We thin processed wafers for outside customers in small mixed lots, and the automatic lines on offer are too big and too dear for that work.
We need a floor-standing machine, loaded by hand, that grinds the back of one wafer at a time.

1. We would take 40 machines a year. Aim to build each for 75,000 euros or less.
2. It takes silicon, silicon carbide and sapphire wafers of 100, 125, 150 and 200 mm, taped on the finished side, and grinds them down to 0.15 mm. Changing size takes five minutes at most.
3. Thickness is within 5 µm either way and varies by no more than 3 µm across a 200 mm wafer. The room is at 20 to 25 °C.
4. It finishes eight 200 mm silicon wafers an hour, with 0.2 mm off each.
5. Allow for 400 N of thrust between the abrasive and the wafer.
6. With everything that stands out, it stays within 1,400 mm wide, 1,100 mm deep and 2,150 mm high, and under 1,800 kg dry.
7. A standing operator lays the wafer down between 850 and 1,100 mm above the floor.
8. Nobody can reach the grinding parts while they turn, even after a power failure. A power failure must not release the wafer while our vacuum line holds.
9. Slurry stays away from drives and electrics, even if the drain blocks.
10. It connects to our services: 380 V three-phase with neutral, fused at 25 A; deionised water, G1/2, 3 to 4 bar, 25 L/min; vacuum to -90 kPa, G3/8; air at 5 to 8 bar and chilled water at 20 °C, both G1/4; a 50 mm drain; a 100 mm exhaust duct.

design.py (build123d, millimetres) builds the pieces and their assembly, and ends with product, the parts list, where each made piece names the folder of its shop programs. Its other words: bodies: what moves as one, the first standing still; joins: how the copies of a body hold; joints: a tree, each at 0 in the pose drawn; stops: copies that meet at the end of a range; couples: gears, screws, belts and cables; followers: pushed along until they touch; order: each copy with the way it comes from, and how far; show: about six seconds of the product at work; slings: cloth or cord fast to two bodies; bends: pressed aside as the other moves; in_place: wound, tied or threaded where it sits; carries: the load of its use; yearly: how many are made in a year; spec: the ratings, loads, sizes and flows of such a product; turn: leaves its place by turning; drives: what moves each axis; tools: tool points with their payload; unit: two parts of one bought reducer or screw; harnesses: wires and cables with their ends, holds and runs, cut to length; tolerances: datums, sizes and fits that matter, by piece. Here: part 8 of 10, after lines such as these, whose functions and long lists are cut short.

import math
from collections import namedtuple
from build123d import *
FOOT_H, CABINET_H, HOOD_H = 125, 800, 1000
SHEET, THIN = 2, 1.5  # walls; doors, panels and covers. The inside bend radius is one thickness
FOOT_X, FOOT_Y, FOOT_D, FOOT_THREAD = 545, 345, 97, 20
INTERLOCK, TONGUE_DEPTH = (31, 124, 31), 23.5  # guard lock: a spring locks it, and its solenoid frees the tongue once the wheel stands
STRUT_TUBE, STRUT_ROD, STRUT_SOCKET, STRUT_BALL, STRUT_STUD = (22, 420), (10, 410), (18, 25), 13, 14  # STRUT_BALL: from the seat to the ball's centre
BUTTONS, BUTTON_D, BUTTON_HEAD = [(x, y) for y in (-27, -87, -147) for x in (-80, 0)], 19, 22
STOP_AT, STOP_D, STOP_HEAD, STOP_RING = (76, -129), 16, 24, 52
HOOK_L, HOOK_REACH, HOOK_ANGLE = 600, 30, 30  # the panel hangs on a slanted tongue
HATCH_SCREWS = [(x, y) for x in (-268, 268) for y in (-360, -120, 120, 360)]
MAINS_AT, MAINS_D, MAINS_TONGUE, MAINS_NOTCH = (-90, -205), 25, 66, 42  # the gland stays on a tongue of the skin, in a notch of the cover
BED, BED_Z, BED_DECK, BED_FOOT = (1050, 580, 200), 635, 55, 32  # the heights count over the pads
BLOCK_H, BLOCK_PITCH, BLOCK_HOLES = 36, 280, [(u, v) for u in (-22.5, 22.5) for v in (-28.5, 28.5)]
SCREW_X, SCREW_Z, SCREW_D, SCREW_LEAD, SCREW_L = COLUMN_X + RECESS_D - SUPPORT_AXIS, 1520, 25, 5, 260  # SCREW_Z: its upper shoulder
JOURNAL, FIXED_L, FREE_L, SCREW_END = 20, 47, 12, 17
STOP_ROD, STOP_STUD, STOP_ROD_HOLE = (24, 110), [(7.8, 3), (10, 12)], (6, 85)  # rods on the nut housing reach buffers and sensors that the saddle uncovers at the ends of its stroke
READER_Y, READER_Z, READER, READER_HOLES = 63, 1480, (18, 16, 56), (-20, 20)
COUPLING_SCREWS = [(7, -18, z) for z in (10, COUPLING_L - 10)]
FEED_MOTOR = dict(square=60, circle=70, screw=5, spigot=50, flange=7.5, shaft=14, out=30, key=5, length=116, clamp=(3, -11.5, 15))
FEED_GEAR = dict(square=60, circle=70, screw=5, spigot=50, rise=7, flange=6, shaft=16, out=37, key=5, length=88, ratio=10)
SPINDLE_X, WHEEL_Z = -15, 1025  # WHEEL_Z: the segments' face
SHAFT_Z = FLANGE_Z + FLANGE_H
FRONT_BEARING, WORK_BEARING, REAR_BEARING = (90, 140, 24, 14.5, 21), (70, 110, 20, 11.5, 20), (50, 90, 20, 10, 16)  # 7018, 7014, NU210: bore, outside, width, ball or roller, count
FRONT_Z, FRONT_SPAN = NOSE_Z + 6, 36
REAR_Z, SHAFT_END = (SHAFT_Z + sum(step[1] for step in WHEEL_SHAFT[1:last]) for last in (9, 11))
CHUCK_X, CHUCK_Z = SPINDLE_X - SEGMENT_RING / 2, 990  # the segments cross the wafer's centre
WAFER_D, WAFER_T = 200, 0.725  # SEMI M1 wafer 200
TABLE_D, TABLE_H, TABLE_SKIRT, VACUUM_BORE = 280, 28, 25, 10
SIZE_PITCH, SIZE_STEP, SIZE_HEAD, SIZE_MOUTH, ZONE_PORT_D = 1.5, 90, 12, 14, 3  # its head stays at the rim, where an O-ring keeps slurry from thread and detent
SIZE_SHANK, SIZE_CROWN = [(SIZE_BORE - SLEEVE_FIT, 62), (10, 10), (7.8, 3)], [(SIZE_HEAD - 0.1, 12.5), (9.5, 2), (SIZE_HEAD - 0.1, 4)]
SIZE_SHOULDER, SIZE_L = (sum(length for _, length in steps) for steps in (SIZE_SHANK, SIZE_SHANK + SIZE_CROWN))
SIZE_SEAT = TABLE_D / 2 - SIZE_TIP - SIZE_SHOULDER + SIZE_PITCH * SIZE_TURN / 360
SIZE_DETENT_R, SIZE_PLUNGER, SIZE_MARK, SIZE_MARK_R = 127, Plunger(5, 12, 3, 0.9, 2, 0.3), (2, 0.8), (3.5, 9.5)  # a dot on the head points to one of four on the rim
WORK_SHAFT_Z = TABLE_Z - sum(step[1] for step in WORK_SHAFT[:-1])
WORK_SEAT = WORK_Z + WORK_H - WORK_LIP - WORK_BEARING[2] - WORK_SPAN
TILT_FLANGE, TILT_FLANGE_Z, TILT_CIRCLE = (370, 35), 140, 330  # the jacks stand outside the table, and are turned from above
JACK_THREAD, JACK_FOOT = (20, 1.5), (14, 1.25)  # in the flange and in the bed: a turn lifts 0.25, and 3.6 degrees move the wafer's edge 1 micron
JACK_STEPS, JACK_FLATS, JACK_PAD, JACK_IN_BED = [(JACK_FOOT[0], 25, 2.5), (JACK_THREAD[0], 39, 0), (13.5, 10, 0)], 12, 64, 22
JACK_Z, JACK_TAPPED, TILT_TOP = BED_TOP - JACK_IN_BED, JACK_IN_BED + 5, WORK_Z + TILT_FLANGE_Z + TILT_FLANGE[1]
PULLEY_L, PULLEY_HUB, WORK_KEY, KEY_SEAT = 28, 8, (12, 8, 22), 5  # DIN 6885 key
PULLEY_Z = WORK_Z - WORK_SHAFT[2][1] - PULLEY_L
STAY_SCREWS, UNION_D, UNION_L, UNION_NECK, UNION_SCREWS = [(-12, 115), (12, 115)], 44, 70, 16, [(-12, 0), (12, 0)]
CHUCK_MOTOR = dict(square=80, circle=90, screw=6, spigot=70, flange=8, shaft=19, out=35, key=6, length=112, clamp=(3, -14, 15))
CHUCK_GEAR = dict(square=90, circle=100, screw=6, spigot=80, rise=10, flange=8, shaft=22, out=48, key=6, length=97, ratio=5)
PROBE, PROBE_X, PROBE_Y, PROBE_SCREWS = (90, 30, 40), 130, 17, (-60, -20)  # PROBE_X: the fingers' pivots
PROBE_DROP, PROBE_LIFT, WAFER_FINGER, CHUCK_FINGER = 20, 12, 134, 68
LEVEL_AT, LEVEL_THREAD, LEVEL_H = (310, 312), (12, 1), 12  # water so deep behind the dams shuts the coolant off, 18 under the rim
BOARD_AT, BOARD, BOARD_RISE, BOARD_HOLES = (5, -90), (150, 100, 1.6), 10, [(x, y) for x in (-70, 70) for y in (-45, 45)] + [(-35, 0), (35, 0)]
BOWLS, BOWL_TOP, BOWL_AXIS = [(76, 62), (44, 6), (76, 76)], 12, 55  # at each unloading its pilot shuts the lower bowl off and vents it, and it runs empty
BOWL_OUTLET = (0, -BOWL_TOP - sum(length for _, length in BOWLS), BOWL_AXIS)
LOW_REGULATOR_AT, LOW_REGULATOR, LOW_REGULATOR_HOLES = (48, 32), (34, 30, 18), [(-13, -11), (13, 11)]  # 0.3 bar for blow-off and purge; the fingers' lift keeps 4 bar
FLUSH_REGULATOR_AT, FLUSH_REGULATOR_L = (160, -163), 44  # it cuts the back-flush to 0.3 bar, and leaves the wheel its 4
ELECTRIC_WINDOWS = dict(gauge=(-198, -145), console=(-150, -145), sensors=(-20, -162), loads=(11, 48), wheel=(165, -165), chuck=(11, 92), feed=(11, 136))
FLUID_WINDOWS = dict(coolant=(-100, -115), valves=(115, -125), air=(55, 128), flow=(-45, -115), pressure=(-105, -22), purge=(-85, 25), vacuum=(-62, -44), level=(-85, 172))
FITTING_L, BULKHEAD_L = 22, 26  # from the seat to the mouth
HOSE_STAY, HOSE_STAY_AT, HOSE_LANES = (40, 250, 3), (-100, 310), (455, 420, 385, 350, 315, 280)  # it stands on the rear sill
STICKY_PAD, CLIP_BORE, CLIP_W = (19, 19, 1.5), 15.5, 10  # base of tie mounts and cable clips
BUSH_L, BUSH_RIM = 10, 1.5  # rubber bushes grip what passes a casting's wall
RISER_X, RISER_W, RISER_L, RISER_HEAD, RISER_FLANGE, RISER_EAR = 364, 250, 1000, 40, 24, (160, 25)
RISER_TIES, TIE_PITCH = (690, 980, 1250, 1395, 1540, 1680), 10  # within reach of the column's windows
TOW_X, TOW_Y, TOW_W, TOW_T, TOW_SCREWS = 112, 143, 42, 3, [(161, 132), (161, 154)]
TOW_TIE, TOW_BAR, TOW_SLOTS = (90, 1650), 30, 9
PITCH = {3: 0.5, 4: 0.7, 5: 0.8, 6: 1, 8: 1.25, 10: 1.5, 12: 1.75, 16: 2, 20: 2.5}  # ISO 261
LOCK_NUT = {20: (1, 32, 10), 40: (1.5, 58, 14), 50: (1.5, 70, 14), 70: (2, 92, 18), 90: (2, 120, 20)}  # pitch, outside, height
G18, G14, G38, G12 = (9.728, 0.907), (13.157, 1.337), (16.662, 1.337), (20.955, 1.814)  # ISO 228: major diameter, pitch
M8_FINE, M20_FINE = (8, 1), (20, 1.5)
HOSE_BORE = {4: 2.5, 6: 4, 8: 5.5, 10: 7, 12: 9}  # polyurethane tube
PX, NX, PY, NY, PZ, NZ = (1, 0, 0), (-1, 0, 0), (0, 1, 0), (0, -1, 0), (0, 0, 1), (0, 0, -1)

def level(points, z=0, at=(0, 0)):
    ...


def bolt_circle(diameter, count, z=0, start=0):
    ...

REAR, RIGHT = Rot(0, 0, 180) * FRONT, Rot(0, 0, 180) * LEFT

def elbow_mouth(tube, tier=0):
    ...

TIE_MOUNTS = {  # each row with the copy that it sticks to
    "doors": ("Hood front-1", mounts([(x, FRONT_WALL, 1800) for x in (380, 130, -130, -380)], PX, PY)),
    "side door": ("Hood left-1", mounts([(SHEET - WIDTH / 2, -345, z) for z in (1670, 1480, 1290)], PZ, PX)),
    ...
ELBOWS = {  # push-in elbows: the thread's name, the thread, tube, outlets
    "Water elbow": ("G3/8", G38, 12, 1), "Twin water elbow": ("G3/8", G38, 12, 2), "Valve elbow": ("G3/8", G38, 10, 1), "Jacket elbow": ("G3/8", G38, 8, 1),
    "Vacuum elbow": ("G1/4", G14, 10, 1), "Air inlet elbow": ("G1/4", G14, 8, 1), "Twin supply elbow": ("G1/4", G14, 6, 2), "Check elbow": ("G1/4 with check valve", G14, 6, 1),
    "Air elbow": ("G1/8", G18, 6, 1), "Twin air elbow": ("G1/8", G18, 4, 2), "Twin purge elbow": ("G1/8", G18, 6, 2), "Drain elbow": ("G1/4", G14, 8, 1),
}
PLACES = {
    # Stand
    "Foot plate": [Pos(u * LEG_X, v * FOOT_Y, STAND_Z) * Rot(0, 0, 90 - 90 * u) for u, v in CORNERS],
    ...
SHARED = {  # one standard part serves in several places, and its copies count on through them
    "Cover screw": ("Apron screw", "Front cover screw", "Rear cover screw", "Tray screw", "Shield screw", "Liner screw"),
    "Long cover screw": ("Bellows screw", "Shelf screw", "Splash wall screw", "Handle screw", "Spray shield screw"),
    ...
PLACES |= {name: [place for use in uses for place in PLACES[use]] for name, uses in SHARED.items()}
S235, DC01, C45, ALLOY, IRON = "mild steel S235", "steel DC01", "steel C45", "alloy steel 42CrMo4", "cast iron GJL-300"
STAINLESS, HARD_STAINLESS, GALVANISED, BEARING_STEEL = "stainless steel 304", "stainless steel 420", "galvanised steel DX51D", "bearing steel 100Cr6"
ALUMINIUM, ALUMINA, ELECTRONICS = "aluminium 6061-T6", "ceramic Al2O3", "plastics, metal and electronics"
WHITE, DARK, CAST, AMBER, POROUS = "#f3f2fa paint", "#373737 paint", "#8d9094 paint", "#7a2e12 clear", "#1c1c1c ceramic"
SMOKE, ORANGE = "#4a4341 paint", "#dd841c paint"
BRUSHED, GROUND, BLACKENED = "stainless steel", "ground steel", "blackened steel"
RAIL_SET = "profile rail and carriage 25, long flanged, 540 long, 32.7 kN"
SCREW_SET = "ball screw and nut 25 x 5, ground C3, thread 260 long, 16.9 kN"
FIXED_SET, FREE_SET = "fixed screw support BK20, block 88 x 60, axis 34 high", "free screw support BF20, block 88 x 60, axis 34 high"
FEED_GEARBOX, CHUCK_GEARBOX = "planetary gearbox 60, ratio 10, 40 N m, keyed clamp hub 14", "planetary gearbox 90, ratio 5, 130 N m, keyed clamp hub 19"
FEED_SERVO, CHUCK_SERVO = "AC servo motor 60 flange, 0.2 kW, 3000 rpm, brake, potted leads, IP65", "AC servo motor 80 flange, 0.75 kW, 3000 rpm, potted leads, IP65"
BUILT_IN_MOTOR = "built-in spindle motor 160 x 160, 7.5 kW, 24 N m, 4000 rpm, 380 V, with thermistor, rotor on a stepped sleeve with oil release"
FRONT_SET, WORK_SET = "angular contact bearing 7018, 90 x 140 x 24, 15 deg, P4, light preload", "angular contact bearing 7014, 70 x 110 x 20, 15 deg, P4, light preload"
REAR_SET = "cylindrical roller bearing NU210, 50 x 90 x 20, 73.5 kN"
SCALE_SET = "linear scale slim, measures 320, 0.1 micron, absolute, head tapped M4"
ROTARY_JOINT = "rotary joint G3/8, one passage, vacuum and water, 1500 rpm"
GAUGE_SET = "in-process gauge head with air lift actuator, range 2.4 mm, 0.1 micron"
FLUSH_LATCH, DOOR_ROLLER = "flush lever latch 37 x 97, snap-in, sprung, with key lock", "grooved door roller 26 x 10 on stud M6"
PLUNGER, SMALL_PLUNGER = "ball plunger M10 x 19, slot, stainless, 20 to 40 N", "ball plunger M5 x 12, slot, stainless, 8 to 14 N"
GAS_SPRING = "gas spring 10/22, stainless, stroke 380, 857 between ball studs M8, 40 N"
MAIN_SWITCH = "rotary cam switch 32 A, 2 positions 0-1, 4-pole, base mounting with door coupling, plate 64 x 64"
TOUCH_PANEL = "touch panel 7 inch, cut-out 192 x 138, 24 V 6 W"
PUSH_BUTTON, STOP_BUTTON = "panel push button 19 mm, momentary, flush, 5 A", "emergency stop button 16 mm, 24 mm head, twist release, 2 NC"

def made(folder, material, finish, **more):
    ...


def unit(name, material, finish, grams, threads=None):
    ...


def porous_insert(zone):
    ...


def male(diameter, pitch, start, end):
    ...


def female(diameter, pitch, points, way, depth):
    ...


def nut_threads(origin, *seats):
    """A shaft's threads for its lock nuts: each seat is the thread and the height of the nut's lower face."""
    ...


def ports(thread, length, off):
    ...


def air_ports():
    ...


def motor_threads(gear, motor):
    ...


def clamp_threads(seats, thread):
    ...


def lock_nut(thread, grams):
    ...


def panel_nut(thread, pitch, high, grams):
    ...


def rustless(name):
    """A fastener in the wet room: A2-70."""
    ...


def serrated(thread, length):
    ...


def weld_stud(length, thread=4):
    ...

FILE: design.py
def copies_of(name):
    for piece, uses in SHARED.items():
        if name in uses:
            return [copy for copy, use in zip(copies_of(piece), (use for use in uses for _ in PLACES[use])) if use == name]
    return [f"{name}-{k + 1}" for k in range(len(PLACES.get(name, [0])))] if name in PIECES else [name]


def every(*names):
    """All copies of these pieces, or of these uses of a shared one; a copy or a group stands for itself."""
    return [copy for name in names for copy in copies_of(name)]


def place_of(copy):
    name, _, count = copy.rpartition("-")
    return PLACES[name][int(count) - 1]


def mounts_for(*rows):
    owners = [row for row, (_, places) in TIE_MOUNTS.items() for _ in places]
    return [copy for copy, row in zip(every("Tie mount"), owners) if row in rows]


def joined(how, base, *names):
    return [[copy, base, how] for copy in every(*names)]


def paired(how, first, second):
    return [[a, b, how] for a, b in zip(every(first), every(second))]


def start(*names):
    return {"put": every(*names)}


def put(way, travel, *names):
    return {"put": every(*names), "from": list(way), "travel": travel}


def lead_in(moves, *names):
    """Put in round corners: the moves from its place outward, each a way and a length."""
    return {"put": every(*names), "path": [list(Vector(way) * length) for way, length in moves]}


def group(name, *steps):
    return {"group": name, "steps": list(steps)}


def joint(name, kind, on_body, place, axis, limits=None, **more):
    """A joint that moves the body of its own name."""
    return {"name": name, "type": kind, "on": on_body, "moves": name, "at": list(place.position), "axis": list(axis), **({"range": list(limits)} if limits else {}), **more}


def flow(medium, bar, bore, inlet, outlet):
    return {"of": medium, "bar": bar, "bore": bore, "in": list(inlet.position), "out": list(outlet.position)}


PIECES = {
    # Stand
    "Foot plate": made("foot_plate", S235, DARK),
    "Leg": made("leg", S235, DARK),
    "Leg cap": made("leg_cap", S235, DARK),
    "Long sill": made("long_sill", S235, DARK),
    "Short sill": made("short_sill", S235, DARK),
    "Long top rail": made("long_top_rail", S235, DARK),
    "Short top rail": made("short_top_rail", S235, DARK),
    "Bearer": made("bearer", S235, DARK),
    "Bed pad": made("bed_pad", S235, DARK),
    "Floor rail": made("floor_rail", S235, DARK),
    "Rear floor rail": made("rear_floor_rail", S235, DARK),
    "Left bulkhead": made("left_bulkhead", DC01, DARK),
    "Right bulkhead": made("right_bulkhead", DC01, DARK),
    "Upper bulkhead": made("upper_bulkhead", DC01, DARK),
    "Plate post": made("plate_post", S235, DARK),
    "Hose stay": made("hose_stay", S235, DARK),
    "Drain stay": made("drain_stay", S235, DARK),
    "Floor pan": made("floor_pan", DC01, DARK),
    "Drip tray": made("drip_tray", DC01, DARK),
    "Drip socket": made("drip_socket", S235, DARK),
    "Drip chute": made("drip_chute", DC01, DARK),
    "Leak sensor": unit("water leak sensor 30 x 16, self-adhesive, PNP 24 V, on while dry", "PBT", "blue plastic", 20),
    "Sill screw": serrated(6, 10),
    "Levelling foot": unit("levelling foot M20 x 125, steel base 97, 2000 kg", "steel", "grey steel", 1250, male(FOOT_THREAD, 2.5, 50, 175)),
    "Foot nut": {"bought": "ISO4032 M20"},
    # Bed, column and feed
    "Bed": made("bed", IRON, CAST, threads=female(*JACK_FOOT, [(CHUCK_X + x, y, BED[2]) for x, y, _ in bolt_circle(TILT_CIRCLE, 3)], PZ, JACK_TAPPED)),
    "Bed bolt": {"bought": "ISO4762 M16x50"},
    "Column": made("column", IRON, CAST),
    "Column bolt": {"bought": "ISO4762 M16x65"},
    "Column dowel": {"bought": "ISO2338 12x60"},
    "Guide rail": unit(RAIL_SET, "bearing steel", GROUND, 1733),
    "Guide block": unit(RAIL_SET, "bearing steel", GROUND, 800, female(8, 1.25, level(BLOCK_HOLES, BLOCK_H), PZ, 14)),
    "Rail screw": {"bought": "ISO4762 M6x25"},
    "Rail plug": unit("cap for a profile rail's screw hole, 11 x 2.5", "acetal (POM)", "green plastic", 0.3),
    "Ball screw": unit(SCREW_SET, "bearing steel", "bright steel", 1180, male(SCREW_D, SCREW_LEAD, -SCREW_L, 0) + male(JOURNAL, 1, FIXED_L - 1, FIXED_L + 15)),
    "Ball nut": unit(SCREW_SET, "bearing steel", "grey steel", 368, female(SCREW_D, SCREW_LEAD, [(0, 0, 41)], PZ, 51)),
    "Nut housing": made("nut_housing", C45, BLACKENED),
    "M6x20 screw": {"bought": "ISO4762 M6x20"},
    "Fixed support": unit(FIXED_SET, C45, BLACKENED, 1035),
    "Fixed support bearing": unit(FIXED_SET, "bearing steel", GROUND, 123),
    "Screw lock nut": lock_nut(20, 35),
    "Free support": unit(FREE_SET, C45, BLACKENED, 686),
    "Free support bearing": unit(FREE_SET, "bearing steel", GROUND, 70),
    "Screw circlip": unit("shaft circlip DIN 471 20 x 1.2, groove 19 x 1.3", "spring steel", BLACKENED, 1.3) | {"flexible": True},
    "Support screw": {"bought": "ISO4762 M8x65"},
    "Coupling": unit("bellows coupling 30 N m, 55 x 69, bores 17 and 16 keyed", "aluminium and stainless steel", "aluminium", 345, clamp_threads(COUPLING_SCREWS, 6)),
    "Coupling screw": {"bought": "ISO4762 M6x20"},
    "Feed motor plate": made("feed_motor_plate", C45, BLACKENED),
    "Feed plate screw": {"bought": "ISO4762 M8x25"},
    "Coupling guard": made("coupling_guard", GALVANISED, "zinc steel"),
    "Clinch nut": {"bought": "CLINCH M4"},
    "M4x20 screw": {"bought": "ISO4762 M4x20"},

    "Feed gearbox": unit(FEED_GEARBOX, "steel and aluminium", "grey paint", 1050, motor_threads(FEED_GEAR, FEED_MOTOR)),
    "Feed gearbox shaft": unit(FEED_GEARBOX, ALLOY, "steel", 110),
    "Feed gearbox hub": unit(FEED_GEARBOX, "steel", "steel", 145, clamp_threads([FEED_MOTOR["clamp"]], 4)),
    "Feed hub screw": {"bought": "ISO4762 M4x12"},
    "M5x16 screw": {"bought": "ISO4762 M5x16"},
    "Feed motor case": unit(FEED_SERVO, "aluminium and steel", "black paint", 1150),
    "Feed motor shaft": unit(FEED_SERVO, C45, "steel", 175),
    "Stop block": made("stop_block", C45, BLACKENED),
    "Stop rod": made("stop_rod", C45, BLACKENED, threads=male(10, 1.5, STOP_STUD[0][1], STOP_STUD[0][1] + STOP_STUD[1][1])),
    "Stop block screw": {"bought": "ISO4762 M6x35"},
    "Feed buffer": unit("rubber stop buffer 20 x 20, stud M6 x 18", "rubber and steel", "black rubber", 18, male(6, 1, -18, 0)),
    "Limit sensor": unit("flat inductive sensor 22 x 12 x 8, 3 mm, PNP 24 V", "PBT", "orange plastic", 12),
    "Limit sensor screw": {"bought": "ISO4762 M3x10"},
    "Scale": unit(SCALE_SET, "aluminium and glass", "aluminium", 143),
    "Scale reader": unit(SCALE_SET, "zinc", "black paint", 81, female(4, 0.7, [(0, 0, z) for z in READER_HOLES], PX, READER[0])),
    "Scale screw": {"bought": "ISO4762 M4x25"},
    "Reader arm": made("reader_arm", S235, "zinc steel"),
    "M5x12 screw": {"bought": "ISO4762 M5x12"},
    "M4x16 screw": {"bought": "ISO4762 M4x16"},
    "Saddle": made("saddle", IRON, CAST),
    "M8x35 screw": {"bought": "ISO4762 M8x35"},
    "Nut dowel": {"bought": "ISO2338 10x30"},
    "Bellows": unit("bellows way cover 340 x 66, 8 folds, 40 to 300 long", "rubber coated fabric", "#d8641e rubber", 520) | {"flexible": True},
    "Long cover screw": rustless("ISO7380 M5x12"),
    "Cover nut": rustless("ISO4032 M5"),
    "Way apron": made("way_apron", STAINLESS, SMOKE),
    "Cover screw": rustless("ISO7380 M5x10"),
    "Oil pump": unit("central oil pump with 2 L tank, 15 bar, 24 V 25 W, outlet for 6 mm tube", "aluminium and clear abs", "light grey plastic", 2500),
    "M6x16 screw": {"bought": "ISO4762 M6x16"},
    "Oil distributor": unit("oil metering distributor, 5 x 0.03 cm3, for 6 and 4 mm tube", "aluminium and brass", "brass", 190),
    "M5x35 screw": {"bought": "ISO4762 M5x35"},
    "Oil fitting": unit("push-in fitting M6, 4 mm tube, straight, for oil, 30 bar", "brass", "nickel", 8, male(6, 1, -7, 0)),
    "Port O-ring": {"bought": "ORING 5x1.5"},
    # Head and wheel spindle
    "Head": made("head", IRON, CAST),
    "Head bolt": {"bought": "ISO4762 M12x50"},
    "Head dowel": {"bought": "ISO2338 10x45"},
    "Head cover": made("head_cover", STAINLESS, SMOKE),
    "Head cover lid": made("head_cover_lid", STAINLESS, SMOKE),
    "Spindle nose": made("spindle_nose", C45, "nickel"),
    "Nose screw": rustless("ISO4762 M10x100"),
    "Nose cap": made("nose_cap", STAINLESS, BRUSHED),
    "Nose cap screw": rustless("ISO4762 M6x40"),
    "Purge elbow": unit("push-in elbow G1/8, 6 mm tube, stainless, 10 bar", "stainless steel 316", BRUSHED, 22, male(*G18, -7, 0)),
    "Wheel shaft": made("wheel_shaft", HARD_STAINLESS, GROUND, threads=nut_threads(SHAFT_Z, (90, FRONT_Z + 2 * FRONT_BEARING[2] + FRONT_SPAN), (50, REAR_Z + REAR_BEARING[2]))),
    "Front bearing outer ring": unit(FRONT_SET, BEARING_STEEL, GROUND, 518),
    "Front bearing inner ring": unit(FRONT_SET, BEARING_STEEL, GROUND, 632),
    "Front spacer": made("front_spacer", C45, GROUND),
    "Front lock nut": lock_nut(90, 730),
    "Bearing retainer": made("bearing_retainer", ALUMINIUM, "aluminium"),
    "Spindle rotor": unit(BUILT_IN_MOTOR, "electrical steel", "grey steel", 4040),
    "Rotor cage": unit(BUILT_IN_MOTOR, "copper", "copper", 1220),
    "Spindle stator": unit(BUILT_IN_MOTOR, "electrical steel", "grey steel", 11400),
    "Stator winding": unit(BUILT_IN_MOTOR, "copper and resin", "copper", 5100),
    "Cooling jacket": made("cooling_jacket", STAINLESS, BRUSHED),
    "Jacket pin": unit("spring pin ISO 8752 5 x 16", "spring steel", BLACKENED, 1.5),
    "Jacket O-ring": {"bought": "ORING 175x3"},
    "Spindle housing": made("spindle_housing", C45, "nickel"),
    "Housing screw": rustless("ISO4762 M8x100"),
    "Water plug": unit("ball expander sealing plug 6 x 6.5, stainless, 450 bar", "stainless steel 303", BRUSHED, 1.3),
    "Water fitting": unit("push-in fitting G1/8, 8 mm tube, straight, 10 bar", "brass", "nickel", 16, male(*G18, -7, 0)),
    "Top cap": made("top_cap", C45, "nickel"),
    "Rear bearing outer ring": unit(REAR_SET, BEARING_STEEL, GROUND, 205),
    "Rear bearing inner ring": unit(REAR_SET, BEARING_STEEL, GROUND, 280),
    "Rear lock nut": lock_nut(50, 190),
    "Bearing lid": made("bearing_lid", C45, "nickel"),
    "Speed sensor": unit("inductive sensor M8, flush, 1.5 mm, PNP 24 V, with lead", "brass, nickel plated", "nickel", 12, male(*M8_FINE, 0, 30)),
    "Speed sensor nut": {"bought": "ISO4035 M8x1"},
    "Spindle gland": unit("angled brass cable gland M20 x 1.5, cable 10 to 14", "brass", "nickel", 90, male(*M20_FINE, -9, 0)),
    "Coolant nozzle": made("coolant_nozzle", STAINLESS, BRUSHED),
    "Nozzle screw": rustless("ISO4762 M5x35"),
    "Coolant elbow": unit("push-in elbow G3/8, 12 mm tube, stainless, 10 bar", "stainless steel 316", BRUSHED, 60, male(*G38, -7, 0)),
    "Wheel flange": made("wheel_flange", HARD_STAINLESS, BRUSHED),
    "Flange screw": rustless("ISO4762 M10x30"),
    "Wheel body": made("wheel_body", "aluminium 7075-T6", "aluminium"),
    "Diamond segment": unit("diamond segment 21 x 3 x 7, vitrified bond, grit 2000", "diamond in glass bond", "#55584f paint", 1.2),
    "Wheel screw": rustless("ISO4762 M6x30"),
    "Trim screw": rustless("ISO4026 M6x8"),
    # Work table
    "Work housing": made("work_housing", IRON, CAST),
    "Jack screw": made("jack_screw", ALLOY, BLACKENED, threads=male(*JACK_FOOT, 0, JACK_IN_BED) + male(*JACK_THREAD, JACK_STEPS[0][1], JACK_STEPS[0][1] + JACK_STEPS[1][1])),
    "Tilt springs": unit("pack of 2 x 2 disc washers EN 16983 A 20, 20 x 10.2, 3 kN at 4.6 high", "spring steel", BLACKENED, 8),
    "Tilt bolt": {"bought": "ISO4762 M10x65"},
    "Work bearing outer ring": unit(WORK_SET, BEARING_STEEL, GROUND, 270),
    "Work bearing inner ring": unit(WORK_SET, BEARING_STEEL, GROUND, 330),
    "Work spacer": made("work_spacer", C45, GROUND),
    "Work lock nut": lock_nut(70, 370),
    "Seal cap": made("seal_cap", STAINLESS, BRUSHED),
    "Seal cap screw": rustless("ISO4762 M5x16"),
    "Grease cap": made("grease_cap", ALUMINIUM, "aluminium"),
    "Lip seal": unit("rotary shaft seal 120 x 140 x 7.5, type A, nbr", "rubber NBR", "black rubber", 50),
    "Work shaft": made("work_shaft", HARD_STAINLESS, GROUND, threads=nut_threads(WORK_SHAFT_Z, (70, WORK_SEAT - WORK_BEARING[2] - LOCK_NUT[70][2]), (40, PULLEY_Z - LOCK_NUT[40][2]))),
    "Shaft O-ring": {"bought": "ORING 20x2"},
    "Table": made("table", "stainless steel 316", BRUSHED, threads=female(10, SIZE_PITCH, [(0, SIZE_SEAT - TABLE_D / 2, TABLE_H / 2)], NY, 15)),
    "Table screw": rustless("ISO4762 M8x35"),
    "Size screw": made("size_screw", "stainless steel 303", BRUSHED, threads=male(10, SIZE_PITCH, SIZE_SHANK[0][1], SIZE_SHOULDER - SIZE_SHANK[2][1])),
    "Size screw O-ring": {"bought": "ORING 9.5x1.5"},
    "Size detent body": unit(SMALL_PLUNGER, "stainless steel 303", BRUSHED, 1.2, male(5, 0.8, -SIZE_PLUNGER.length, 0)),
    "Size detent ball": unit(SMALL_PLUNGER, "stainless steel 440C", BRUSHED, 0.11),
    "Chuck frame": made("chuck_frame", ALUMINA, "#2a2a2a ceramic"),
    "Porous disc": porous_insert(0),
    "Porous ring 125": porous_insert(1),
    "Porous ring 150": porous_insert(2),
    "Porous ring 200": porous_insert(3),
    "Chuck screw": rustless("ISO4762 M6x20"),
    "Wafer": unit("silicon wafer 200 x 0.725", "crystal silicon", "#25272d plastic", 53) | {"prop": True},
    "Pulley key": unit("parallel key DIN 6885 A 12 x 8 x 22", C45, "steel", 15),
    "Chuck pulley": unit("timing pulley HTD 5M, 60 teeth, 15 mm belt, bore 40, keyway", "aluminium", "aluminium", 340),
    "Pulley lock nut": lock_nut(40, 140),
    "Drive pulley": unit("timing pulley HTD 5M, 30 teeth, 15 mm belt, bore 22, keyway", "aluminium", "aluminium", 80, female(5, 0.8, [(0, 19, PULLEY_HUB / 2)], PY, 8)),
    "Pulley set screw": {"bought": "ISO4026 M5x8"},
    "Belt": unit("timing belt round-tooth 5 mm, high-power grade, 15 wide, endless, 600 long, 120 teeth", "neoprene rubber, glass-fibre cords", "black rubber", 31) | {"flexible": True},
    "Drive plate": made("drive_plate", C45, BLACKENED),
    "Drive spacer": made("drive_spacer", C45, BLACKENED),
    "Drive washer": {"bought": "ISO7089 M10"},
    "Drive bolt": {"bought": "ISO4762 M10x80"},
    "Tension block": made("tension_block", C45, BLACKENED),
    "Tension block screw": {"bought": "ISO4762 M5x30"},
    "Tension bolt": {"bought": "ISO4017 M6x35"},
    "Tension nut": {"bought": "ISO4032 M6"},
    "Chuck gearbox": unit(CHUCK_GEARBOX, "steel and aluminium", "grey paint", 2886, motor_threads(CHUCK_GEAR, CHUCK_MOTOR)),
    "Chuck gearbox shaft": unit(CHUCK_GEARBOX, ALLOY, "steel", 290),
    "Chuck gearbox hub": unit(CHUCK_GEARBOX, "steel", "steel", 222, clamp_threads([CHUCK_MOTOR["clamp"]], 4)),
    "Chuck hub screw": {"bought": "ISO4762 M4x12"},
    "Chuck motor case": unit(CHUCK_SERVO, "aluminium and steel", "black paint", 2088),
    "Chuck motor shaft": unit(CHUCK_SERVO, C45, "steel", 312),
    "Belt guard": made("belt_guard", GALVANISED, "zinc steel"),
    "Pulley guard": made("pulley_guard", GALVANISED, "zinc steel"),
    "Rotary joint body": unit(ROTARY_JOINT, STAINLESS, BRUSHED, 680, female(5, 0.8, level(UNION_SCREWS), NZ, 10) + female(*G14, [(UNION_D / 2 - 3, 0, 21)], PX, 10)),
    "Rotary joint rotor": unit(ROTARY_JOINT, STAINLESS, BRUSHED, 120, male(*G38, 0, 12)),
    "Joint stay": made("joint_stay", STAINLESS, BRUSHED),
    "M5x8 screw": {"bought": "ISO4762 M5x8"},
    # Thickness gauge and wet room
    "Gauge post": made("gauge_post", STAINLESS, ORANGE),
    "Gauge post screw": {"bought": "ISO4762 M8x30"},
    "Gauge arm": made("gauge_arm", STAINLESS, ORANGE),
    "Gauge rib": made("gauge_rib", STAINLESS, ORANGE),
    "Gauge arm screw": rustless("ISO4762 M6x16"),
    "Gauge head": unit(GAUGE_SET, "stainless steel and electronics", BRUSHED, 420, female(5, 0.8, [(x, 0, PROBE_DROP) for x in PROBE_SCREWS], PZ, 9)),
    "Wafer finger": unit(GAUGE_SET, "stainless steel, diamond tip", BRUSHED, 40),
    "Chuck finger": unit(GAUGE_SET, "stainless steel, diamond tip", BRUSHED, 25),
    "Gauge head screw": rustless("ISO4762 M5x12"),
    "Tray": made("tray", STAINLESS, BRUSHED),
    "Front basin panel": made("front_basin_panel", STAINLESS, BRUSHED),
    "Right basin panel": made("right_basin_panel", STAINLESS, BRUSHED),
    "Rear basin panel": made("rear_basin_panel", STAINLESS, BRUSHED),
    "Left basin panel": made("left_basin_panel", STAINLESS, BRUSHED),
    "Sump": made("sump", STAINLESS, BRUSHED),
    "Strainer": made("strainer", STAINLESS, BRUSHED),
    "Kerb": made("kerb", STAINLESS, BRUSHED),
    "Collar seat": made("collar_seat", STAINLESS, BRUSHED),
    "Tray dam": made("tray_dam", STAINLESS, BRUSHED),
    "Spray shield": made("spray_shield", STAINLESS, BRUSHED),
    "Tray corner": made("tray_corner", STAINLESS, BRUSHED),
    "Column collar": made("column_collar", STAINLESS, BRUSHED),
    "Collar gasket": made("collar_gasket", "foam", "black rubber"),
    "Collar plate": made("collar_plate", STAINLESS, BRUSHED),
    "Blanking plug": unit("blanking plug M20 x 1.5 with sealing ring, stainless", STAINLESS, BRUSHED, 26, male(*M20_FINE, -6, 0)),
    "Level switch": unit("optical level switch M12 x 1 with sealing ring, PNP 24 V, on while dry", "PSU", "grey plastic", 15, male(*LEVEL_THREAD, -12, 0)),
    "Level switch nut": panel_nut(*LEVEL_THREAD, 4, 4),
    "Table collar": made("table_collar", STAINLESS, BRUSHED),
    "Post collar": made("post_collar", STAINLESS, BRUSHED),
    "Post seal": unit("V-ring VA 80, section 6 x 9, nbr", "rubber NBR", "black rubber", 13),
    "Drain pipe": made("drain_pipe", STAINLESS, BRUSHED),
    "Drain bend": unit("push-fit waste bend DN50, long leg", "PP", "grey plastic", 95),
    "Drain clamp": unit("two-hole pipe clip 50, band 20 x 2", "steel", "zinc steel", 55),
    "Drain clamp screw": {"bought": "ISO4762 M6x10"},
    "Splash wall": made("splash_wall", STAINLESS, SMOKE),
    "Liner": made("liner", STAINLESS, SMOKE),
    "Front liner": made("front_liner", STAINLESS, SMOKE),
    "Motor shield": made("motor_shield", STAINLESS, SMOKE),
    "Cheek strip": made("cheek_strip", STAINLESS, SMOKE),
    # Electric plate
    "Electric plate": made("electric_plate", S235, "zinc steel"),
    "Drip roof": made("drip_roof", STAINLESS, BRUSHED),
    "Roof angle": made("roof_angle", STAINLESS, BRUSHED),
    "Downpipe": made("downpipe", STAINLESS, BRUSHED),
    "Drip roof screw": rustless("ISO7380 M4x6"),
    "Inverter": unit("frequency inverter 7.5 kW, 400 V, 17 A, forced air, with chopper, 150 x 232 x 232", ELECTRONICS, "dark grey plastic", 3600),
    "Chuck servo drive": unit("servo drive 0.75 kW, 230 V, 5.5 A, 50 x 168 x 170", ELECTRONICS, "dark grey plastic", 1200),
    "Feed servo drive": unit("servo drive 0.2 kW, 230 V, 1.6 A, with brake output, 40 x 168 x 170", ELECTRONICS, "dark grey plastic", 1000),
    "Drive screw": {"bought": "ISO4762 M4x8"},
    "Brake resistor": unit("braking resistor 75 ohm 500 W in an aluminium case 335 x 60 x 30, with lead and thermal cut-out 130 C", "aluminium and ceramic", "aluminium", 1100),
    "Mounting rail": unit("top-hat rail EN 60715 35 x 7.5, 330 long", "steel", "zinc steel", 120),
    "Rail and duct screw": {"bought": "ISO7380 M4x6"},
    "Wiring duct": unit("slotted wiring duct 25 x 60, 320 long", "PVC", "grey plastic", 75),
    "Duct lid": unit("lid for a wiring duct 25, 320 long", "PVC", "grey plastic", 24),
    "Main breaker": unit("circuit breaker 3-pole with neutral, C25 400 V", ELECTRONICS, "light grey plastic", 204),
    "Branch breaker": unit("circuit breaker 2-pole C10 400 V", ELECTRONICS, "light grey plastic", 136),
    "Control breaker": unit("circuit breaker 2-pole C6 400 V", ELECTRONICS, "light grey plastic", 136),
    "Contactor": unit("contactor 3-pole 25 A, coil 24 V DC", ELECTRONICS, "grey plastic", 254),
    "Power supply": unit("compact switching power supply for a top-hat rail, 24 V 5 A 120 W, 50 x 100 x 113", ELECTRONICS, "aluminium", 432),
    "Safety relay": unit("safety relay 24 V, two channels, with contacts delayed up to 10 s", ELECTRONICS, "yellow plastic", 180),
    "Standstill relay": unit("safety standstill relay 24 V, senses the motor's own voltage on three phases", ELECTRONICS, "yellow plastic", 200),
    "Controller": unit("PLC CPU with two bus ports, 18 in, 12 out, 130 wide, 24 V", ELECTRONICS, "dark grey plastic", 520),
    "Gauge amplifier": unit("gauge amplifier, 2 channels, 0.1 micron, 24 V 5 W", ELECTRONICS, "dark grey plastic", 190),
    "Terminal": unit("push-in rail terminal block, 6 poles, 1.5 mm2 17 A", "PA6 and copper", "grey plastic", 25),
    "Earth bar": made("earth_bar", "brass C360", "brass"),
    "Earth bar spacer": unit("round spacer sleeve 5.3 x 10 x 20", "brass", "nickel", 9.6),
    "Board standoff": unit("hexagon standoff M3 x 10, male-female", "brass", "nickel", 2, male(3, 0.5, -6, 0) + female(3, 0.5, [(0, 0, BOARD_RISE)], PZ, 6)),
    "Interface board": made("interface_board", "FR4", "green plastic"),
    "Board screw": {"bought": "ISO4762 M3x6"},
    # Fluid plate
    "Fluid plate": made("fluid_plate", STAINLESS, BRUSHED),
    "Plate screw": {"bought": "ISO7380 M6x12"},
    "Air regulator": unit("filter-regulator G1/4 with pressure switch 24 V, 800 L/min", "aluminium and PC", "light grey paint", 330, ports(G14, 40, 42)),
    "Low regulator": unit("precision air regulator G1/8, 0.05 to 1 bar, relieving", "aluminium", "light grey paint", 90,
                          female(*G18, [(LOW_REGULATOR[0] / 2, 0, 9)], PX, 8) + female(*G18, [(-LOW_REGULATOR[0] / 2, 0, 9)], NX, 8)),
    "Water separator": unit("self-draining vacuum water separator G1/4, bowl 0.25 L over a lock of 0.3 L, pilot valve 24 V 3 W", "PP and PC", "light grey plastic", 900,
                            ports(G14, 70, BOWL_AXIS) + female(*G14, [BOWL_OUTLET], NY, 11)),
    "Suction valve": unit("solenoid valve 2/2 G3/8, direct acting, open at rest, for water and vacuum, 24 V 8 W", "stainless steel 316", BRUSHED, 480, ports(G38, 56, 20)),
    "Pressure sensor": unit("pressure sensor G1/8, -1 to 10 bar, stainless diaphragm for water and air, M8 plug", "stainless steel 316", BRUSHED, 45, male(*G18, -7, 0)),
    "Media valve": unit("solenoid valve 2/2 G3/8, direct acting, closed at rest, for water, 24 V 8 W", "stainless steel 316", BRUSHED, 480, ports(G38, 56, 20)),
    "Flow switch": unit("water flow switch G3/8, 2 to 30 L/min, PNP 24 V", "PPS and stainless steel", "black plastic", 220, ports(G38, 70, 20)),
    "Air valve": unit("pneumatic solenoid valve 3/2, G1/8, 24 V DC, closed at rest", "aluminium", "aluminium", 106, air_ports()),
    "Blow valve": unit("pneumatic solenoid poppet valve 3/2, G1/8, direct acting, 0 to 7 bar, closed at rest, 24 V 4 W", "aluminium", "aluminium", 150, air_ports()),
    "Flush regulator": unit("water pressure regulator G3/8, inlet 10 bar, outlet 0.1 to 1 bar, locking knob", "stainless steel 316", BRUSHED, 380, ports(G38, FLUSH_REGULATOR_L, 20)),
    "Air valve screw": {"bought": "ISO4762 M3x25"},
    "Silencer": unit("exhaust silencer G1/8, sintered bronze", "sintered bronze", "brass", 8, male(*G18, -6, 0)),
    "Chuck manifold": made("chuck_manifold", "acetal (POM)", "white plastic"),
    "Manifold screw": {"bought": "ISO4762 M4x35"},
    **{name: unit(f"push-in elbow {size}, {tiers} x {tube} mm tube, stainless, 10 bar", "stainless steel 316", BRUSHED, (2 + 3 * tiers) * tube, male(*thread, -7, 0)) for name, (size, thread, tube, tiers) in ELBOWS.items()},
    **dict.fromkeys(("Manifold fitting", "Joint fitting"), unit("push-in fitting G1/4, 10 mm tube, straight, stainless, 10 bar", "stainless steel 316", BRUSHED, 24, male(*G14, -7, 0))),
    # Cable ways and earthing
    "Cable riser": made("cable_riser", GALVANISED, "zinc steel"),
    "M6x12 screw": {"bought": "ISO4762 M6x12"},
    "Tow arm": made("tow_arm", STAINLESS, BRUSHED),
    "Grommet": unit("push-in rubber grommet for a 30 mm hole, 30 x 24, 5 mm panel", "rubber", "black rubber", 4) | {"flexible": True},
    "Console grommet": unit("oblong push-in rubber grommet 110 x 36, 3.5 mm panel", "rubber", "black rubber", 11) | {"flexible": True},
    "Lead seal": unit("slit sealing insert 32 x 10 for four leads of 4 mm", "rubber NBR", "black rubber", 9),
    "Switch gland": unit("brass cable gland M20 x 1.5 with reducing insert, cable 4 to 7", "brass", "nickel", 45, male(*M20_FINE, -9, 0)),
    "Tie mount": unit("adhesive cable tie mount 19 x 19", "PA6", "black plastic", 1),
    "Cable clip": unit("adhesive cable clip 15.5, base 19 x 19", "PA6", "black plastic", 1.3),
    "Lead bush": unit("slit rubber sealing insert 14 x 10, cable 3", "rubber", "black rubber", 1.8),
    "Coolant bush": unit("rubber sleeve grommet, hole 16, bore 12", "rubber", "black rubber", 1.4),
    "Purge bush": unit("rubber sleeve grommet, hole 9, bore 6", "rubber", "black rubber", 0.6),
    "Earth screw": {"bought": "ISO4762 M5x8"},
    "Earth stud": {"bought": "STUD M5x16"},
    "Earth stud nut": {"bought": "ISO4032 M5"},
    "Earth nut": {"bought": "ISO4032 M5"},
    # Cabinet
    "Front skin": made("front_skin", DC01, DARK),
    "Rear skin": made("rear_skin", DC01, DARK),
    "Left skin": made("left_skin", DC01, DARK),
    "Right skin": made("right_skin", DC01, DARK),
    "Service panel": made("service_panel", DC01, DARK),
    "Panel hook": made("panel_hook", DC01, DARK),
    "M5 weld stud": weld_stud(16, 5),
    "Latch case": unit(FLUSH_LATCH, "zinc", "#242424 paint", 70),
    "Latch lever": unit(FLUSH_LATCH, "zinc", "#242424 paint", 60),
    "Filter fan": unit("cabinet filter fan, cut-out 224, 180 m3/h, 230 V 35 W", "ABS", "dark grey plastic", 1800),
    "Isolator body": unit(MAIN_SWITCH, "PA6 and copper", "black plastic", 172),
    "Isolator plate": unit(MAIN_SWITCH, "PA6", "yellow plastic", 20),
    "Isolator knob": unit(MAIN_SWITCH, "PA6", "red plastic", 16),
    "Isolator screw": {"bought": "ISO7380 M4x12"},
    "M4x10 screw": {"bought": "ISO4762 M4x10"},
    "Isolator bracket": made("isolator_bracket", S235, DARK),
    "Mains cover": made("mains_cover", DC01, DARK),
    "Mains cover screw": serrated(4, 6),
    "Mains gland": unit("brass cable gland M25 x 1.5, cable 13 to 18", "brass", "nickel", 65, male(MAINS_D, 1.5, -9, 0)),
    "Mains gland nut": panel_nut(MAINS_D, 1.5, 4, 10),
    "Water port": unit("bulkhead union G1/2 to 12 mm tube", "stainless steel 316", BRUSHED, 120, male(28, 1.5, -16, 0) + female(*G12, [(0, 0, 12)], PZ, 12)),
    "Water port nut": panel_nut(28, 1.5, 6, 14),
    "Vacuum port": unit("bulkhead union G3/8 to 10 mm tube", "brass", "nickel", 95, male(24, 1.5, -16, 0) + female(*G38, [(0, 0, 12)], PZ, 12)),
    "Vacuum port nut": panel_nut(24, 1.5, 6, 11),
    "Service port": unit("bulkhead union G1/4 to 8 mm tube", "brass", "nickel", 70, male(20, 1.5, -16, 0) + female(*G14, [(0, 0, 12)], PZ, 12)),
    "Service port nut": panel_nut(20, 1.5, 6, 9),
    # Hood
    "Hood front": made("hood_front", DC01, WHITE),
    "Door jamb": made("door_jamb", DC01, WHITE),
    "Door sill": made("door_sill", DC01, WHITE),
    "Jamb seal": unit("self-adhesive lip strip 16 x 2, 678 long", "rubber EPDM", "light grey rubber", 24),
    "Sill seal": unit("self-adhesive lip strip 16 x 2, 564 long", "rubber EPDM", "light grey rubber", 20),
    "Side seal": unit("self-adhesive sealing strip 9 x 3, flocked, 490 long", "rubber EPDM", "black rubber", 6),
    "Hood rear": made("hood_rear", DC01, WHITE),
    "Hood left": made("hood_left", DC01, WHITE),
    "Hood right": made("hood_right", DC01, WHITE),
    "Roof": made("roof", DC01, WHITE),
    "Hood post": made("hood_post", S235, WHITE),
    "Long hood rail": made("long_hood_rail", S235, WHITE),
    "Short hood rail": made("short_hood_rail", S235, WHITE),
    "Long deck gasket": made("long_deck_gasket", "foam", "black rubber"),
    "Short deck gasket": made("short_deck_gasket", "foam", "black rubber"),
    "Hood washer": unit("bonded washer M6, 6.7 x 11 x 1, stainless", STAINLESS, BRUSHED, 0.4),
    "Hood screw": rustless("ISO7380 M6x16"),
    "Baffle": made("baffle", DC01, WHITE),
    "Exhaust spigot": made("exhaust_spigot", S235, WHITE),
    "Hatch gasket": made("hatch_gasket", "foam", "black rubber"),
    "Hatch": made("hatch", DC01, WHITE),
    "Hatch screw": serrated(4, 10),
    "Lamp": unit("LED lamp 40 x 280 with moulded feet, opal PC, 8 W, 24 V, IP67", "PC and aluminium", "white plastic", 520),
    "Lamp stud": {"bought": "STUD M5x12", "finish": WHITE},
    # Front door
    "Door track": made("door_track", STAINLESS, BRUSHED),
    "Door stop": made("door_stop", S235, WHITE),
    "Far door stop": made("far_door_stop", S235, WHITE),
    "Door buffer": unit("rubber stop buffer 15 x 8, stainless stud M4 x 10", "rubber and stainless steel", "black rubber", 5, male(4, 0.7, -10, 0)),
    "Front door": made("front_door", DC01, WHITE),
    "Front gasket": made("front_gasket", "foam", "black rubber"),
    "Front pane": made("front_pane", "PC", AMBER),
    "Front pane frame": made("front_pane_frame", STAINLESS, BRUSHED),
    "M4 weld stud": weld_stud(16),
    "Door nut": rustless("ISO10511 M4"),
    "Roller axle": unit(DOOR_ROLLER, STAINLESS, BRUSHED, 12, male(6, 1, -9, 0)),
    "Roller": unit(DOOR_ROLLER, "acetal (POM)", "white plastic", 8),
    "Roller nut": rustless("ISO4032 M6"),
    "Interlock block": made("interlock_block", S235, WHITE),
    "Interlock switch": unit("safety door switch with guard locking 31 x 124, 1000 N, power to unlock 24 V 4 W, 2 NC when shut and locked, IP67", "PA6-GF30", "red plastic", 260, female(*M20_FINE, [(0, -INTERLOCK[1], INTERLOCK[2] / 2)], NY, 10)),
    "Interlock screw": rustless("ISO4762 M4x40"),
    "Interlock tongue": unit("straight tongue for safety door switch 31", STAINLESS, BRUSHED, 22),
    "Tongue screw": rustless("ISO7380 M4x10"),
    "M4 nut": rustless("ISO4032 M4"),
    "Earth wiper": made("earth_wiper", "phosphor bronze", "nickel", flexible=True),
    "Wiper screw": rustless("ISO7380 M4x8"),
    # Side door
    "Side door": made("side_door", DC01, DARK),
    "Side gasket": made("side_gasket", "foam", "black rubber"),
    "Side pane": made("side_pane", "PC", AMBER),
    "Side pane frame": made("side_pane_frame", STAINLESS, BRUSHED),
    "Handle": made("handle", ALUMINIUM, "aluminium"),
    "Door guide": made("door_guide", "acetal (POM)", "black plastic"),
    "Guide pin": unit("grooved pin ISO 8740 6 x 24, stainless", "stainless steel 303", BRUSHED, 5.2),
    "Detent body": unit(PLUNGER, "stainless steel 303", BRUSHED, 8.9, male(10, 1.5, -19, 0)),
    "Detent ball": unit(PLUNGER, "stainless steel 440C", BRUSHED, 0.9),
    "Wall bracket": made("wall_bracket", DC01, WHITE),
    "Door bracket": made("door_bracket", DC01, DARK),
    "Lock arm": made("lock_arm", S235, DARK),
    "Gas spring rod": unit(GAS_SPRING, STAINLESS, BRUSHED, 300, male(8, PITCH[8], 0, STRUT_STUD)),
    "Gas spring tube": unit(GAS_SPRING, STAINLESS, BRUSHED, 450, male(8, PITCH[8], 0, STRUT_STUD)),
    "Gas spring nut": rustless("ISO7040 M8"),
    # Console
    "Console box": made("console_box", DC01, WHITE),
    "Cable cowl": made("cable_cowl", DC01, WHITE),
    "Console washer": {"bought": "ISO7089 M4"},
    "Console plate": made("console_plate", STAINLESS, "#7d7a78 paint"),
    "Console plate screw": {"bought": "ISO7380 M4x8"},
    "Touch panel": unit(TOUCH_PANEL, ELECTRONICS, "#d9d5d2 plastic", 700),
    "Touch panel glass": unit(TOUCH_PANEL, "glass", "#262422 plastic", 95),
    "Push button": unit(PUSH_BUTTON, "aluminium", "#1e1e20 paint", 22, male(BUTTON_D, 1, -16, 0)),
    "Push button cap": unit(PUSH_BUTTON, "aluminium", "#1e1e20 paint", 3),
    "Push button nut": panel_nut(BUTTON_D, 1, 3, 4),
    "Vacuum display": unit("digital pressure display and switch 37 x 37 for a remote sensor, PNP 24 V", ELECTRONICS, "black plastic", 40),
    "Stop legend": unit("yellow legend disc 52 for a 16 mm stop button", "PC", "#f2e500 plastic", 2),
    "Stop button": unit(STOP_BUTTON, "PA6 and copper", "black plastic", 10, male(STOP_D, 1, -12, 0)),
    "Stop button head": unit(STOP_BUTTON, "PC", "#3a1216 plastic", 5),
    "Stop button nut": panel_nut(STOP_D, 1, 4, 3),
}

HOOK_WAYS = [(0, side * math.cos(math.radians(HOOK_ANGLE)), math.sin(math.radians(HOOK_ANGLE))) for side in (-1, 1)]
LATCH_OPEN, TOUCH = 70, CHUCK_Z + WAFER_T - WHEEL_Z
FROM_LEFT, FROM_RIGHT = ([(PY, 50), (way, 60), (NZ, HOOD_H)] for way in (NX, PX))  # up into the hood while it is off the stand
OVER_SILL = [(NY, 60), (PZ, 150), (NY, 300)]
SIDES = {"Long": [(1, 1), (1, 3), (2, 2), (2, 4)], "Short": [(1, 1), (1, 2), (2, 3), (2, 4)]}  # which rail meets which corner
FITTED = {  # units of the fluid plate, and what is screwed into them on the bench
    "Media valve-1": ["Water elbow-1", "Twin water elbow-1"], "Media valve-2": ["Valve elbow-1", "Water elbow-4"], "Suction valve-1": ["Valve elbow-2", "Valve elbow-3"],
    "Flow switch-1": ["Water elbow-2", "Water elbow-3"], "Flow switch-2": ["Jacket elbow-1", "Jacket elbow-2"],
    "Air valve-1": ["Silencer-1", "Air elbow-1", "Twin air elbow-1"], "Blow valve-1": ["Silencer-2", "Air elbow-2", "Air elbow-3"],
    "Chuck manifold-1": ["Vacuum elbow-3", "Pressure sensor-1", "Check elbow-1", "Manifold fitting-1", "Manifold fitting-2"],
    "Low regulator-1": ["Air elbow-4", "Twin purge elbow-1"], "Water separator-1": ["Drain elbow-1"], "Flush regulator-1": ["Water elbow-5", "Water elbow-6"],
}
SIDE_NUTS, ROOF_NUTS = every("Hatch nut")[:len(HATCH_SCREWS)], every("Hatch nut")[len(HATCH_SCREWS):]
BASIN_PANELS = [f"{side} basin panel-1" for side in ("Front", "Right", "Rear", "Left")]
FRONT_TONGUE_SCREWS, SIDE_TONGUE_SCREWS = every("Tongue screw")[:2], every("Tongue screw")[2:]
FRONT_TONGUE_NUTS, SIDE_TONGUE_NUTS = every("Tongue nut")[:2], every("Tongue nut")[2:]
ELECTRIC_GROMMETS, FLUID_GROMMETS = every("Grommet")[:len(ELECTRIC_WINDOWS)], every("Grommet")[len(ELECTRIC_WINDOWS):]


# ======== Wires and hoses, all
# A way lists ends, holds and the points between them; DRESSED, TIED, WRAPPED or SLEEVED says how the rest of it is laid.

Node = namedtuple("Node", "kind name data nets", defaults=[()])
DIN_47100 = ("white", "brown", "green", "yellow", "grey", "pink", "blue", "red", "black")
DRESSED, TIED, WRAPPED, SLEEVED = {"dressed": True}, {"cover": "ties"}, {"cover": "grey spiral"}, {"cover": "braid"}
LANES = dict(console=-80, sensors=-45, loads=-15, feed=20, oil=48, purge=57, chilled=67, speed=78, warm=89, spindle=101, coolant=115, scale=126)  # y on the riser
LOAD_CABLE, SENSOR_CABLE, SPEED_CABLE = ("2x0.5 cable", 5), ("3x0.14 cable", 3), ("3x0.34 robot cable", 5)
GUARD_CABLE, LOCK_CABLE, NETWORK_CABLE = ("4x0.34 cable", 5.2), ("6x0.34 cable", 6), ("Cat6 cable", 5.5)
BRAKE_NETS, PRESSURE_NETS, WATER_ALARMS = "BRAKE+ BRAKE-", "CELL+ CELL- PRESSURE", ("LEAK", "LEVEL")
SERVO_CABLE, ENCODER_CABLE, GAUGE_CABLE = ("4x0.75 screened cable 600 V", 6.9), ("6x0.14 screened robot cable", 5), ("4x0.14 screened cable", 4)
MOTOR_NETS, CHOPPER_NETS, ENCODER_NETS, GAUGE_NETS = "U V W PE", "P PB PE", "+5V 0V DATA+ DATA- CLOCK+ CLOCK-", "DRIVE+ DRIVE- SIGNAL+ SIGNAL-"
CUTS = {  # the free length of each span, in the order of the ways
    "Cabinet": [40, 95, 56, 57, 57, 58, 57, 49, 49, 56, 57, 57, 58, 57, 50, 51, 54, 52, 50, 51, 72, 71, 71, 71, 71, 72, 50, 49,
                55, 54, 49, 300, 270, 140, 165, 255, 230, 240, 56, 78, 175, 170, 90, 90, 135, 140, 130, 130, 135, 130, 130, 135, 110, 190, 320, 365, 125],
    "Skin earth": [180], "Hood earth": [155], "Console earth": [200], "Front panel earth": [370], "Rear panel earth": [370],
    "Wheel motor": [735, 510, 155], "Wheel brake": [200],
    "Feed motor": [160, 360, 385, 125, 190, 235, 195, 220, 230, 400, 510, 155, 84],
    "Chuck motor": [155, 325, 315, 155, 215, 145], "Bus 1": [190], "Bus 2": [310], "Bus 3": [145], "Bus 4": [135, 200],
    "Loads": [110, 105, 100, 100, 100, 100, 105, 110, 280, 75, 150, 305, 220, 95, 100, 190, 105, 105, 150, 335, 470, 215, 300, 170],
    "Sensors": [85, 80, 80, 80, 85, 90, 175, 85, 190, 150, 120, 115, 240, 210, 210, 370, 520, 200, 430, 190, 130, 54, 220, 175, 54, 315, 510, 205],
    "Wafer gauge": [450, 130, 390, 210, 515, 105, 100],
    "Chuck gauge": [445, 120, 390, 195, 550, 105, 100],
    "Hood": [110, 95, 88, 100, 290, 325, 310, 350, 94, 295, 195, 119, 192, 535, 185, 84, 190, 240, 100, 165, 180, 235, 245, 86, 32, 60, 90, 65, 65, 65, 65, 170],
    "Water supply": [340, 550], "Flush supply": [475], "Flush link": [185], "Flush": [122], "Coolant link": [335], "Coolant": [490, 510, 445, 98],
    "Chilled water": [275, 525, 370, 510, 145], "Warm water": [495, 510, 335], "Chiller return": [275, 340], "Vacuum supply": [340, 285],
    "Dry vacuum": [365], "Separator drain": [340, 295], "Suction": [170], "Chuck line": [385], "Air supply": [340, 635], "Lift supply": [140],
    "Low supply": [285], "Blow supply": [120], "Blow-off": [115], "Purge": [550, 510, 445, 210], "Oil supply": [280, 385, 510, 89], "Oil line 1": [140],
    "Oil line 2": [180], "Oil line 3": [155], "Oil line 4": [190], "Oil line 5": [75],
}


def over(frame, *points):
    return [(frame * Pos(point)).position for point in points]


def facing(frame, way):
    return list((frame * Pos(way)).position - frame.position)


def end(copy, title, by, frame, point, out, nets="", row=None, **more):
    """nets: those of its pins in turn; a dash is a free pin."""
    sizes = {"at": list(*over(frame, point)), "out": facing(frame, out), "row": facing(frame, row or (PY if out[0] else PX))}
    return Node("ends", f"{copy} {title}".strip(), {"on": copy, "by": by} | sizes | more, nets.split())


def header(reference, *nets):
    return Node("ends", reference, {"board": "Interface board-1", "ref": reference, "keyed": "coding pins", "fitted_in_place": True}, nets)


def ring(copy, out, room=0):
    """A terminal under a screw's head or a nut."""
    return end(copy, "", "ring M5", place_of(copy), (0, 0, -room), out, "PE", PZ)


def strip(frame, point, along, nets):
    return Node("ends", "jacket", {"by": "strip", "at": list(*over(frame, point)), "along": facing(frame, along)}, nets)


def fork(point, along, frame=Pos()):
    return Node("holds", "fork", {"at": list(*over(frame, point)), "along": facing(frame, along)})


def tie(copy, point, along):
    return Node("holds", "tie", {"tie": copy, "at": list(point), "along": list(along)})


def tied(row, d, aside=0):
    """Ties round a bundle of diameter d on a row of mounts."""
    return [tie(copy, *over(place_of(copy), (0, aside, 4.7 + d / 2)), place_of(copy).x_axis.direction) for copy in mounts_for(row)]


def clipped(copy):
    place = place_of(copy) * Pos(0, 0, STICKY_PAD[2] + CLIP_BORE / 2)
    return Node("holds", "clip", {"by": copy, "at": list(place.position), "along": list(place.x_axis.direction)})


def bushed(copy):
    place = place_of(copy) * Pos(0, 0, (BUSH_RIM - BUSH_L) / 2)
    return Node("holds", "bush", {"by": copy, "at": list(place.position), "along": list(place.z_axis.direction)})


def up_riser(lane, d):
    return [tie("Cable riser-1", (RISER_X + SHEET + 0.2 + d / 2, LANES[lane], z), PZ) for z in RISER_TIES]


def to_head(lane, d):
    crown = ((RISER_X + TOW_X + d) / 2, LANES[lane], RISER_TIES[-1] + 170)
    return [*up_riser(lane, d), crown, tie("Tow arm-1", (TOW_X + TOW_T + 0.2 + d / 2, LANES[lane], TOW_TIE[1]), PZ)]


def inward(plate, window):
    """Through a window, from a plate's face to the room between the plates."""
    return over(plate, *level([(ELECTRIC_WINDOWS | FLUID_WINDOWS)[window]], 10), *level([(ELECTRIC_WINDOWS | FLUID_WINDOWS)[window]], -12))


def pin(node, net):
    return str(node.nets.index(net) + 1)


def colour(net, other):
    phase = net.lstrip("012345")
    return {"PE": "green-yellow", "N": "light blue"}.get(phase, "black" if phase in ("L", "L1", "L2", "L3", "U", "V", "W", "P", "PB") else other)


def wired(nets, mm2, amps, *ends):
    """Single wires, from each end to the next."""
    return [[net, f"{a.name}.{pin(a, net)}", f"{b.name}.{pin(b, net)}", f"{mm2} mm2 {colour(net, 'dark blue')}", amps * (net != "PE")] for net in nets.split() for a, b in zip(ends, ends[1:])]

def cable(kind, first, last, amps=0, thin=()):
    """A cable or hose, with a core for each net that its ends share; thin: signal cores among power cores."""
    nets = [net for net in first.nets if net in last.nets]
    cores = [[net, pin(first, net), pin(last, net), colour(net, other) + " 0.5 mm2" * (net in thin), amps * (net not in ("PE", *thin))] for net, other in zip(nets, DIN_47100)]
    return {"kind": kind[0], "d": kind[1], "from": first.name, "to": last.name} | ({"cores": cores} if cores else {})


def straight(first, last):
    """The length between two holds that lie in line; between clips it is pulled taut."""
    if first.kind == last.kind == "holds":
        chord = Vector(last.data["at"]) - Vector(first.data["at"])
        return all(chord.cross(Vector(hold.data["along"])).length < 0.02 * chord.length for hold in (first, last)) and round(chord.length * (1 if first.name == "clip" else 1.002), 1)


def harness(name, after, ways, cables=(), wires=()):
    found, labels, runs, cuts = {"ends": {}, "holds": {}}, {}, [], iter(CUTS.get(name, ()))

    def label(node):
        if id(node) not in labels:
            labels[id(node)] = node.name if node.kind == "ends" else f"{node.name} {len(found['holds']) + 1}"
            found[node.kind][labels[id(node)]] = node.data
        return labels[id(node)]

    for first, *stops in ways:
        points, how = [], {}
        for stop in stops:
            if isinstance(stop, Node):
                length = not points and straight(first, stop) or next(cuts, 0)
                runs.append({"via": [label(first), length, *points, label(stop)]} | how)
                first, points = stop, []
            elif isinstance(stop, dict):
                how = stop
            else:
                points.append(list(stop))
    return {"name": name, "after": after, **found, "runs": runs, "wires": list(wires), "cables": list(cables)}


def lead(name, kind, *way, **load):
    """One cable or hose, from the first stop of its way to the last."""
    return harness(name, "Plate screw-1", [way], [cable(kind, way[0], way[-1], **load)])


def tube(d):
    return (f"PU hose {d}x{HOSE_BORE[d]}", d)


def oil_tube(d):
    """Polyamide to DIN 73378: 27 bar at least, against the pump's 15."""
    return (f"PA12 hose {d}x{HOSE_BORE[d]}", d)


def push_in(copy, place, point=(0, 0, FITTING_L), out=PZ, title=""):
    return end(copy, title, "fitting", place, point, out)


def elbow(copy, tier=0):
    *_, d, tiers = ELBOWS[copy.rpartition("-")[0]]
    return push_in(copy, place_of(copy) * elbow_mouth(d, tier), (0, 0, 0), title="ABC"[tier] * (tiers > 1))


def from_port(copy, place, lane, d):
    """From a union in the rear skin to the hose stay."""
    x, y = HOSE_STAY_AT
    return [push_in(copy, REAR, (*place, -BULKHEAD_L), NZ), tie("Hose stay-1", (x, y + HOSE_STAY[2] + 0.2 + d / 2, HOSE_LANES[lane]), PX)]
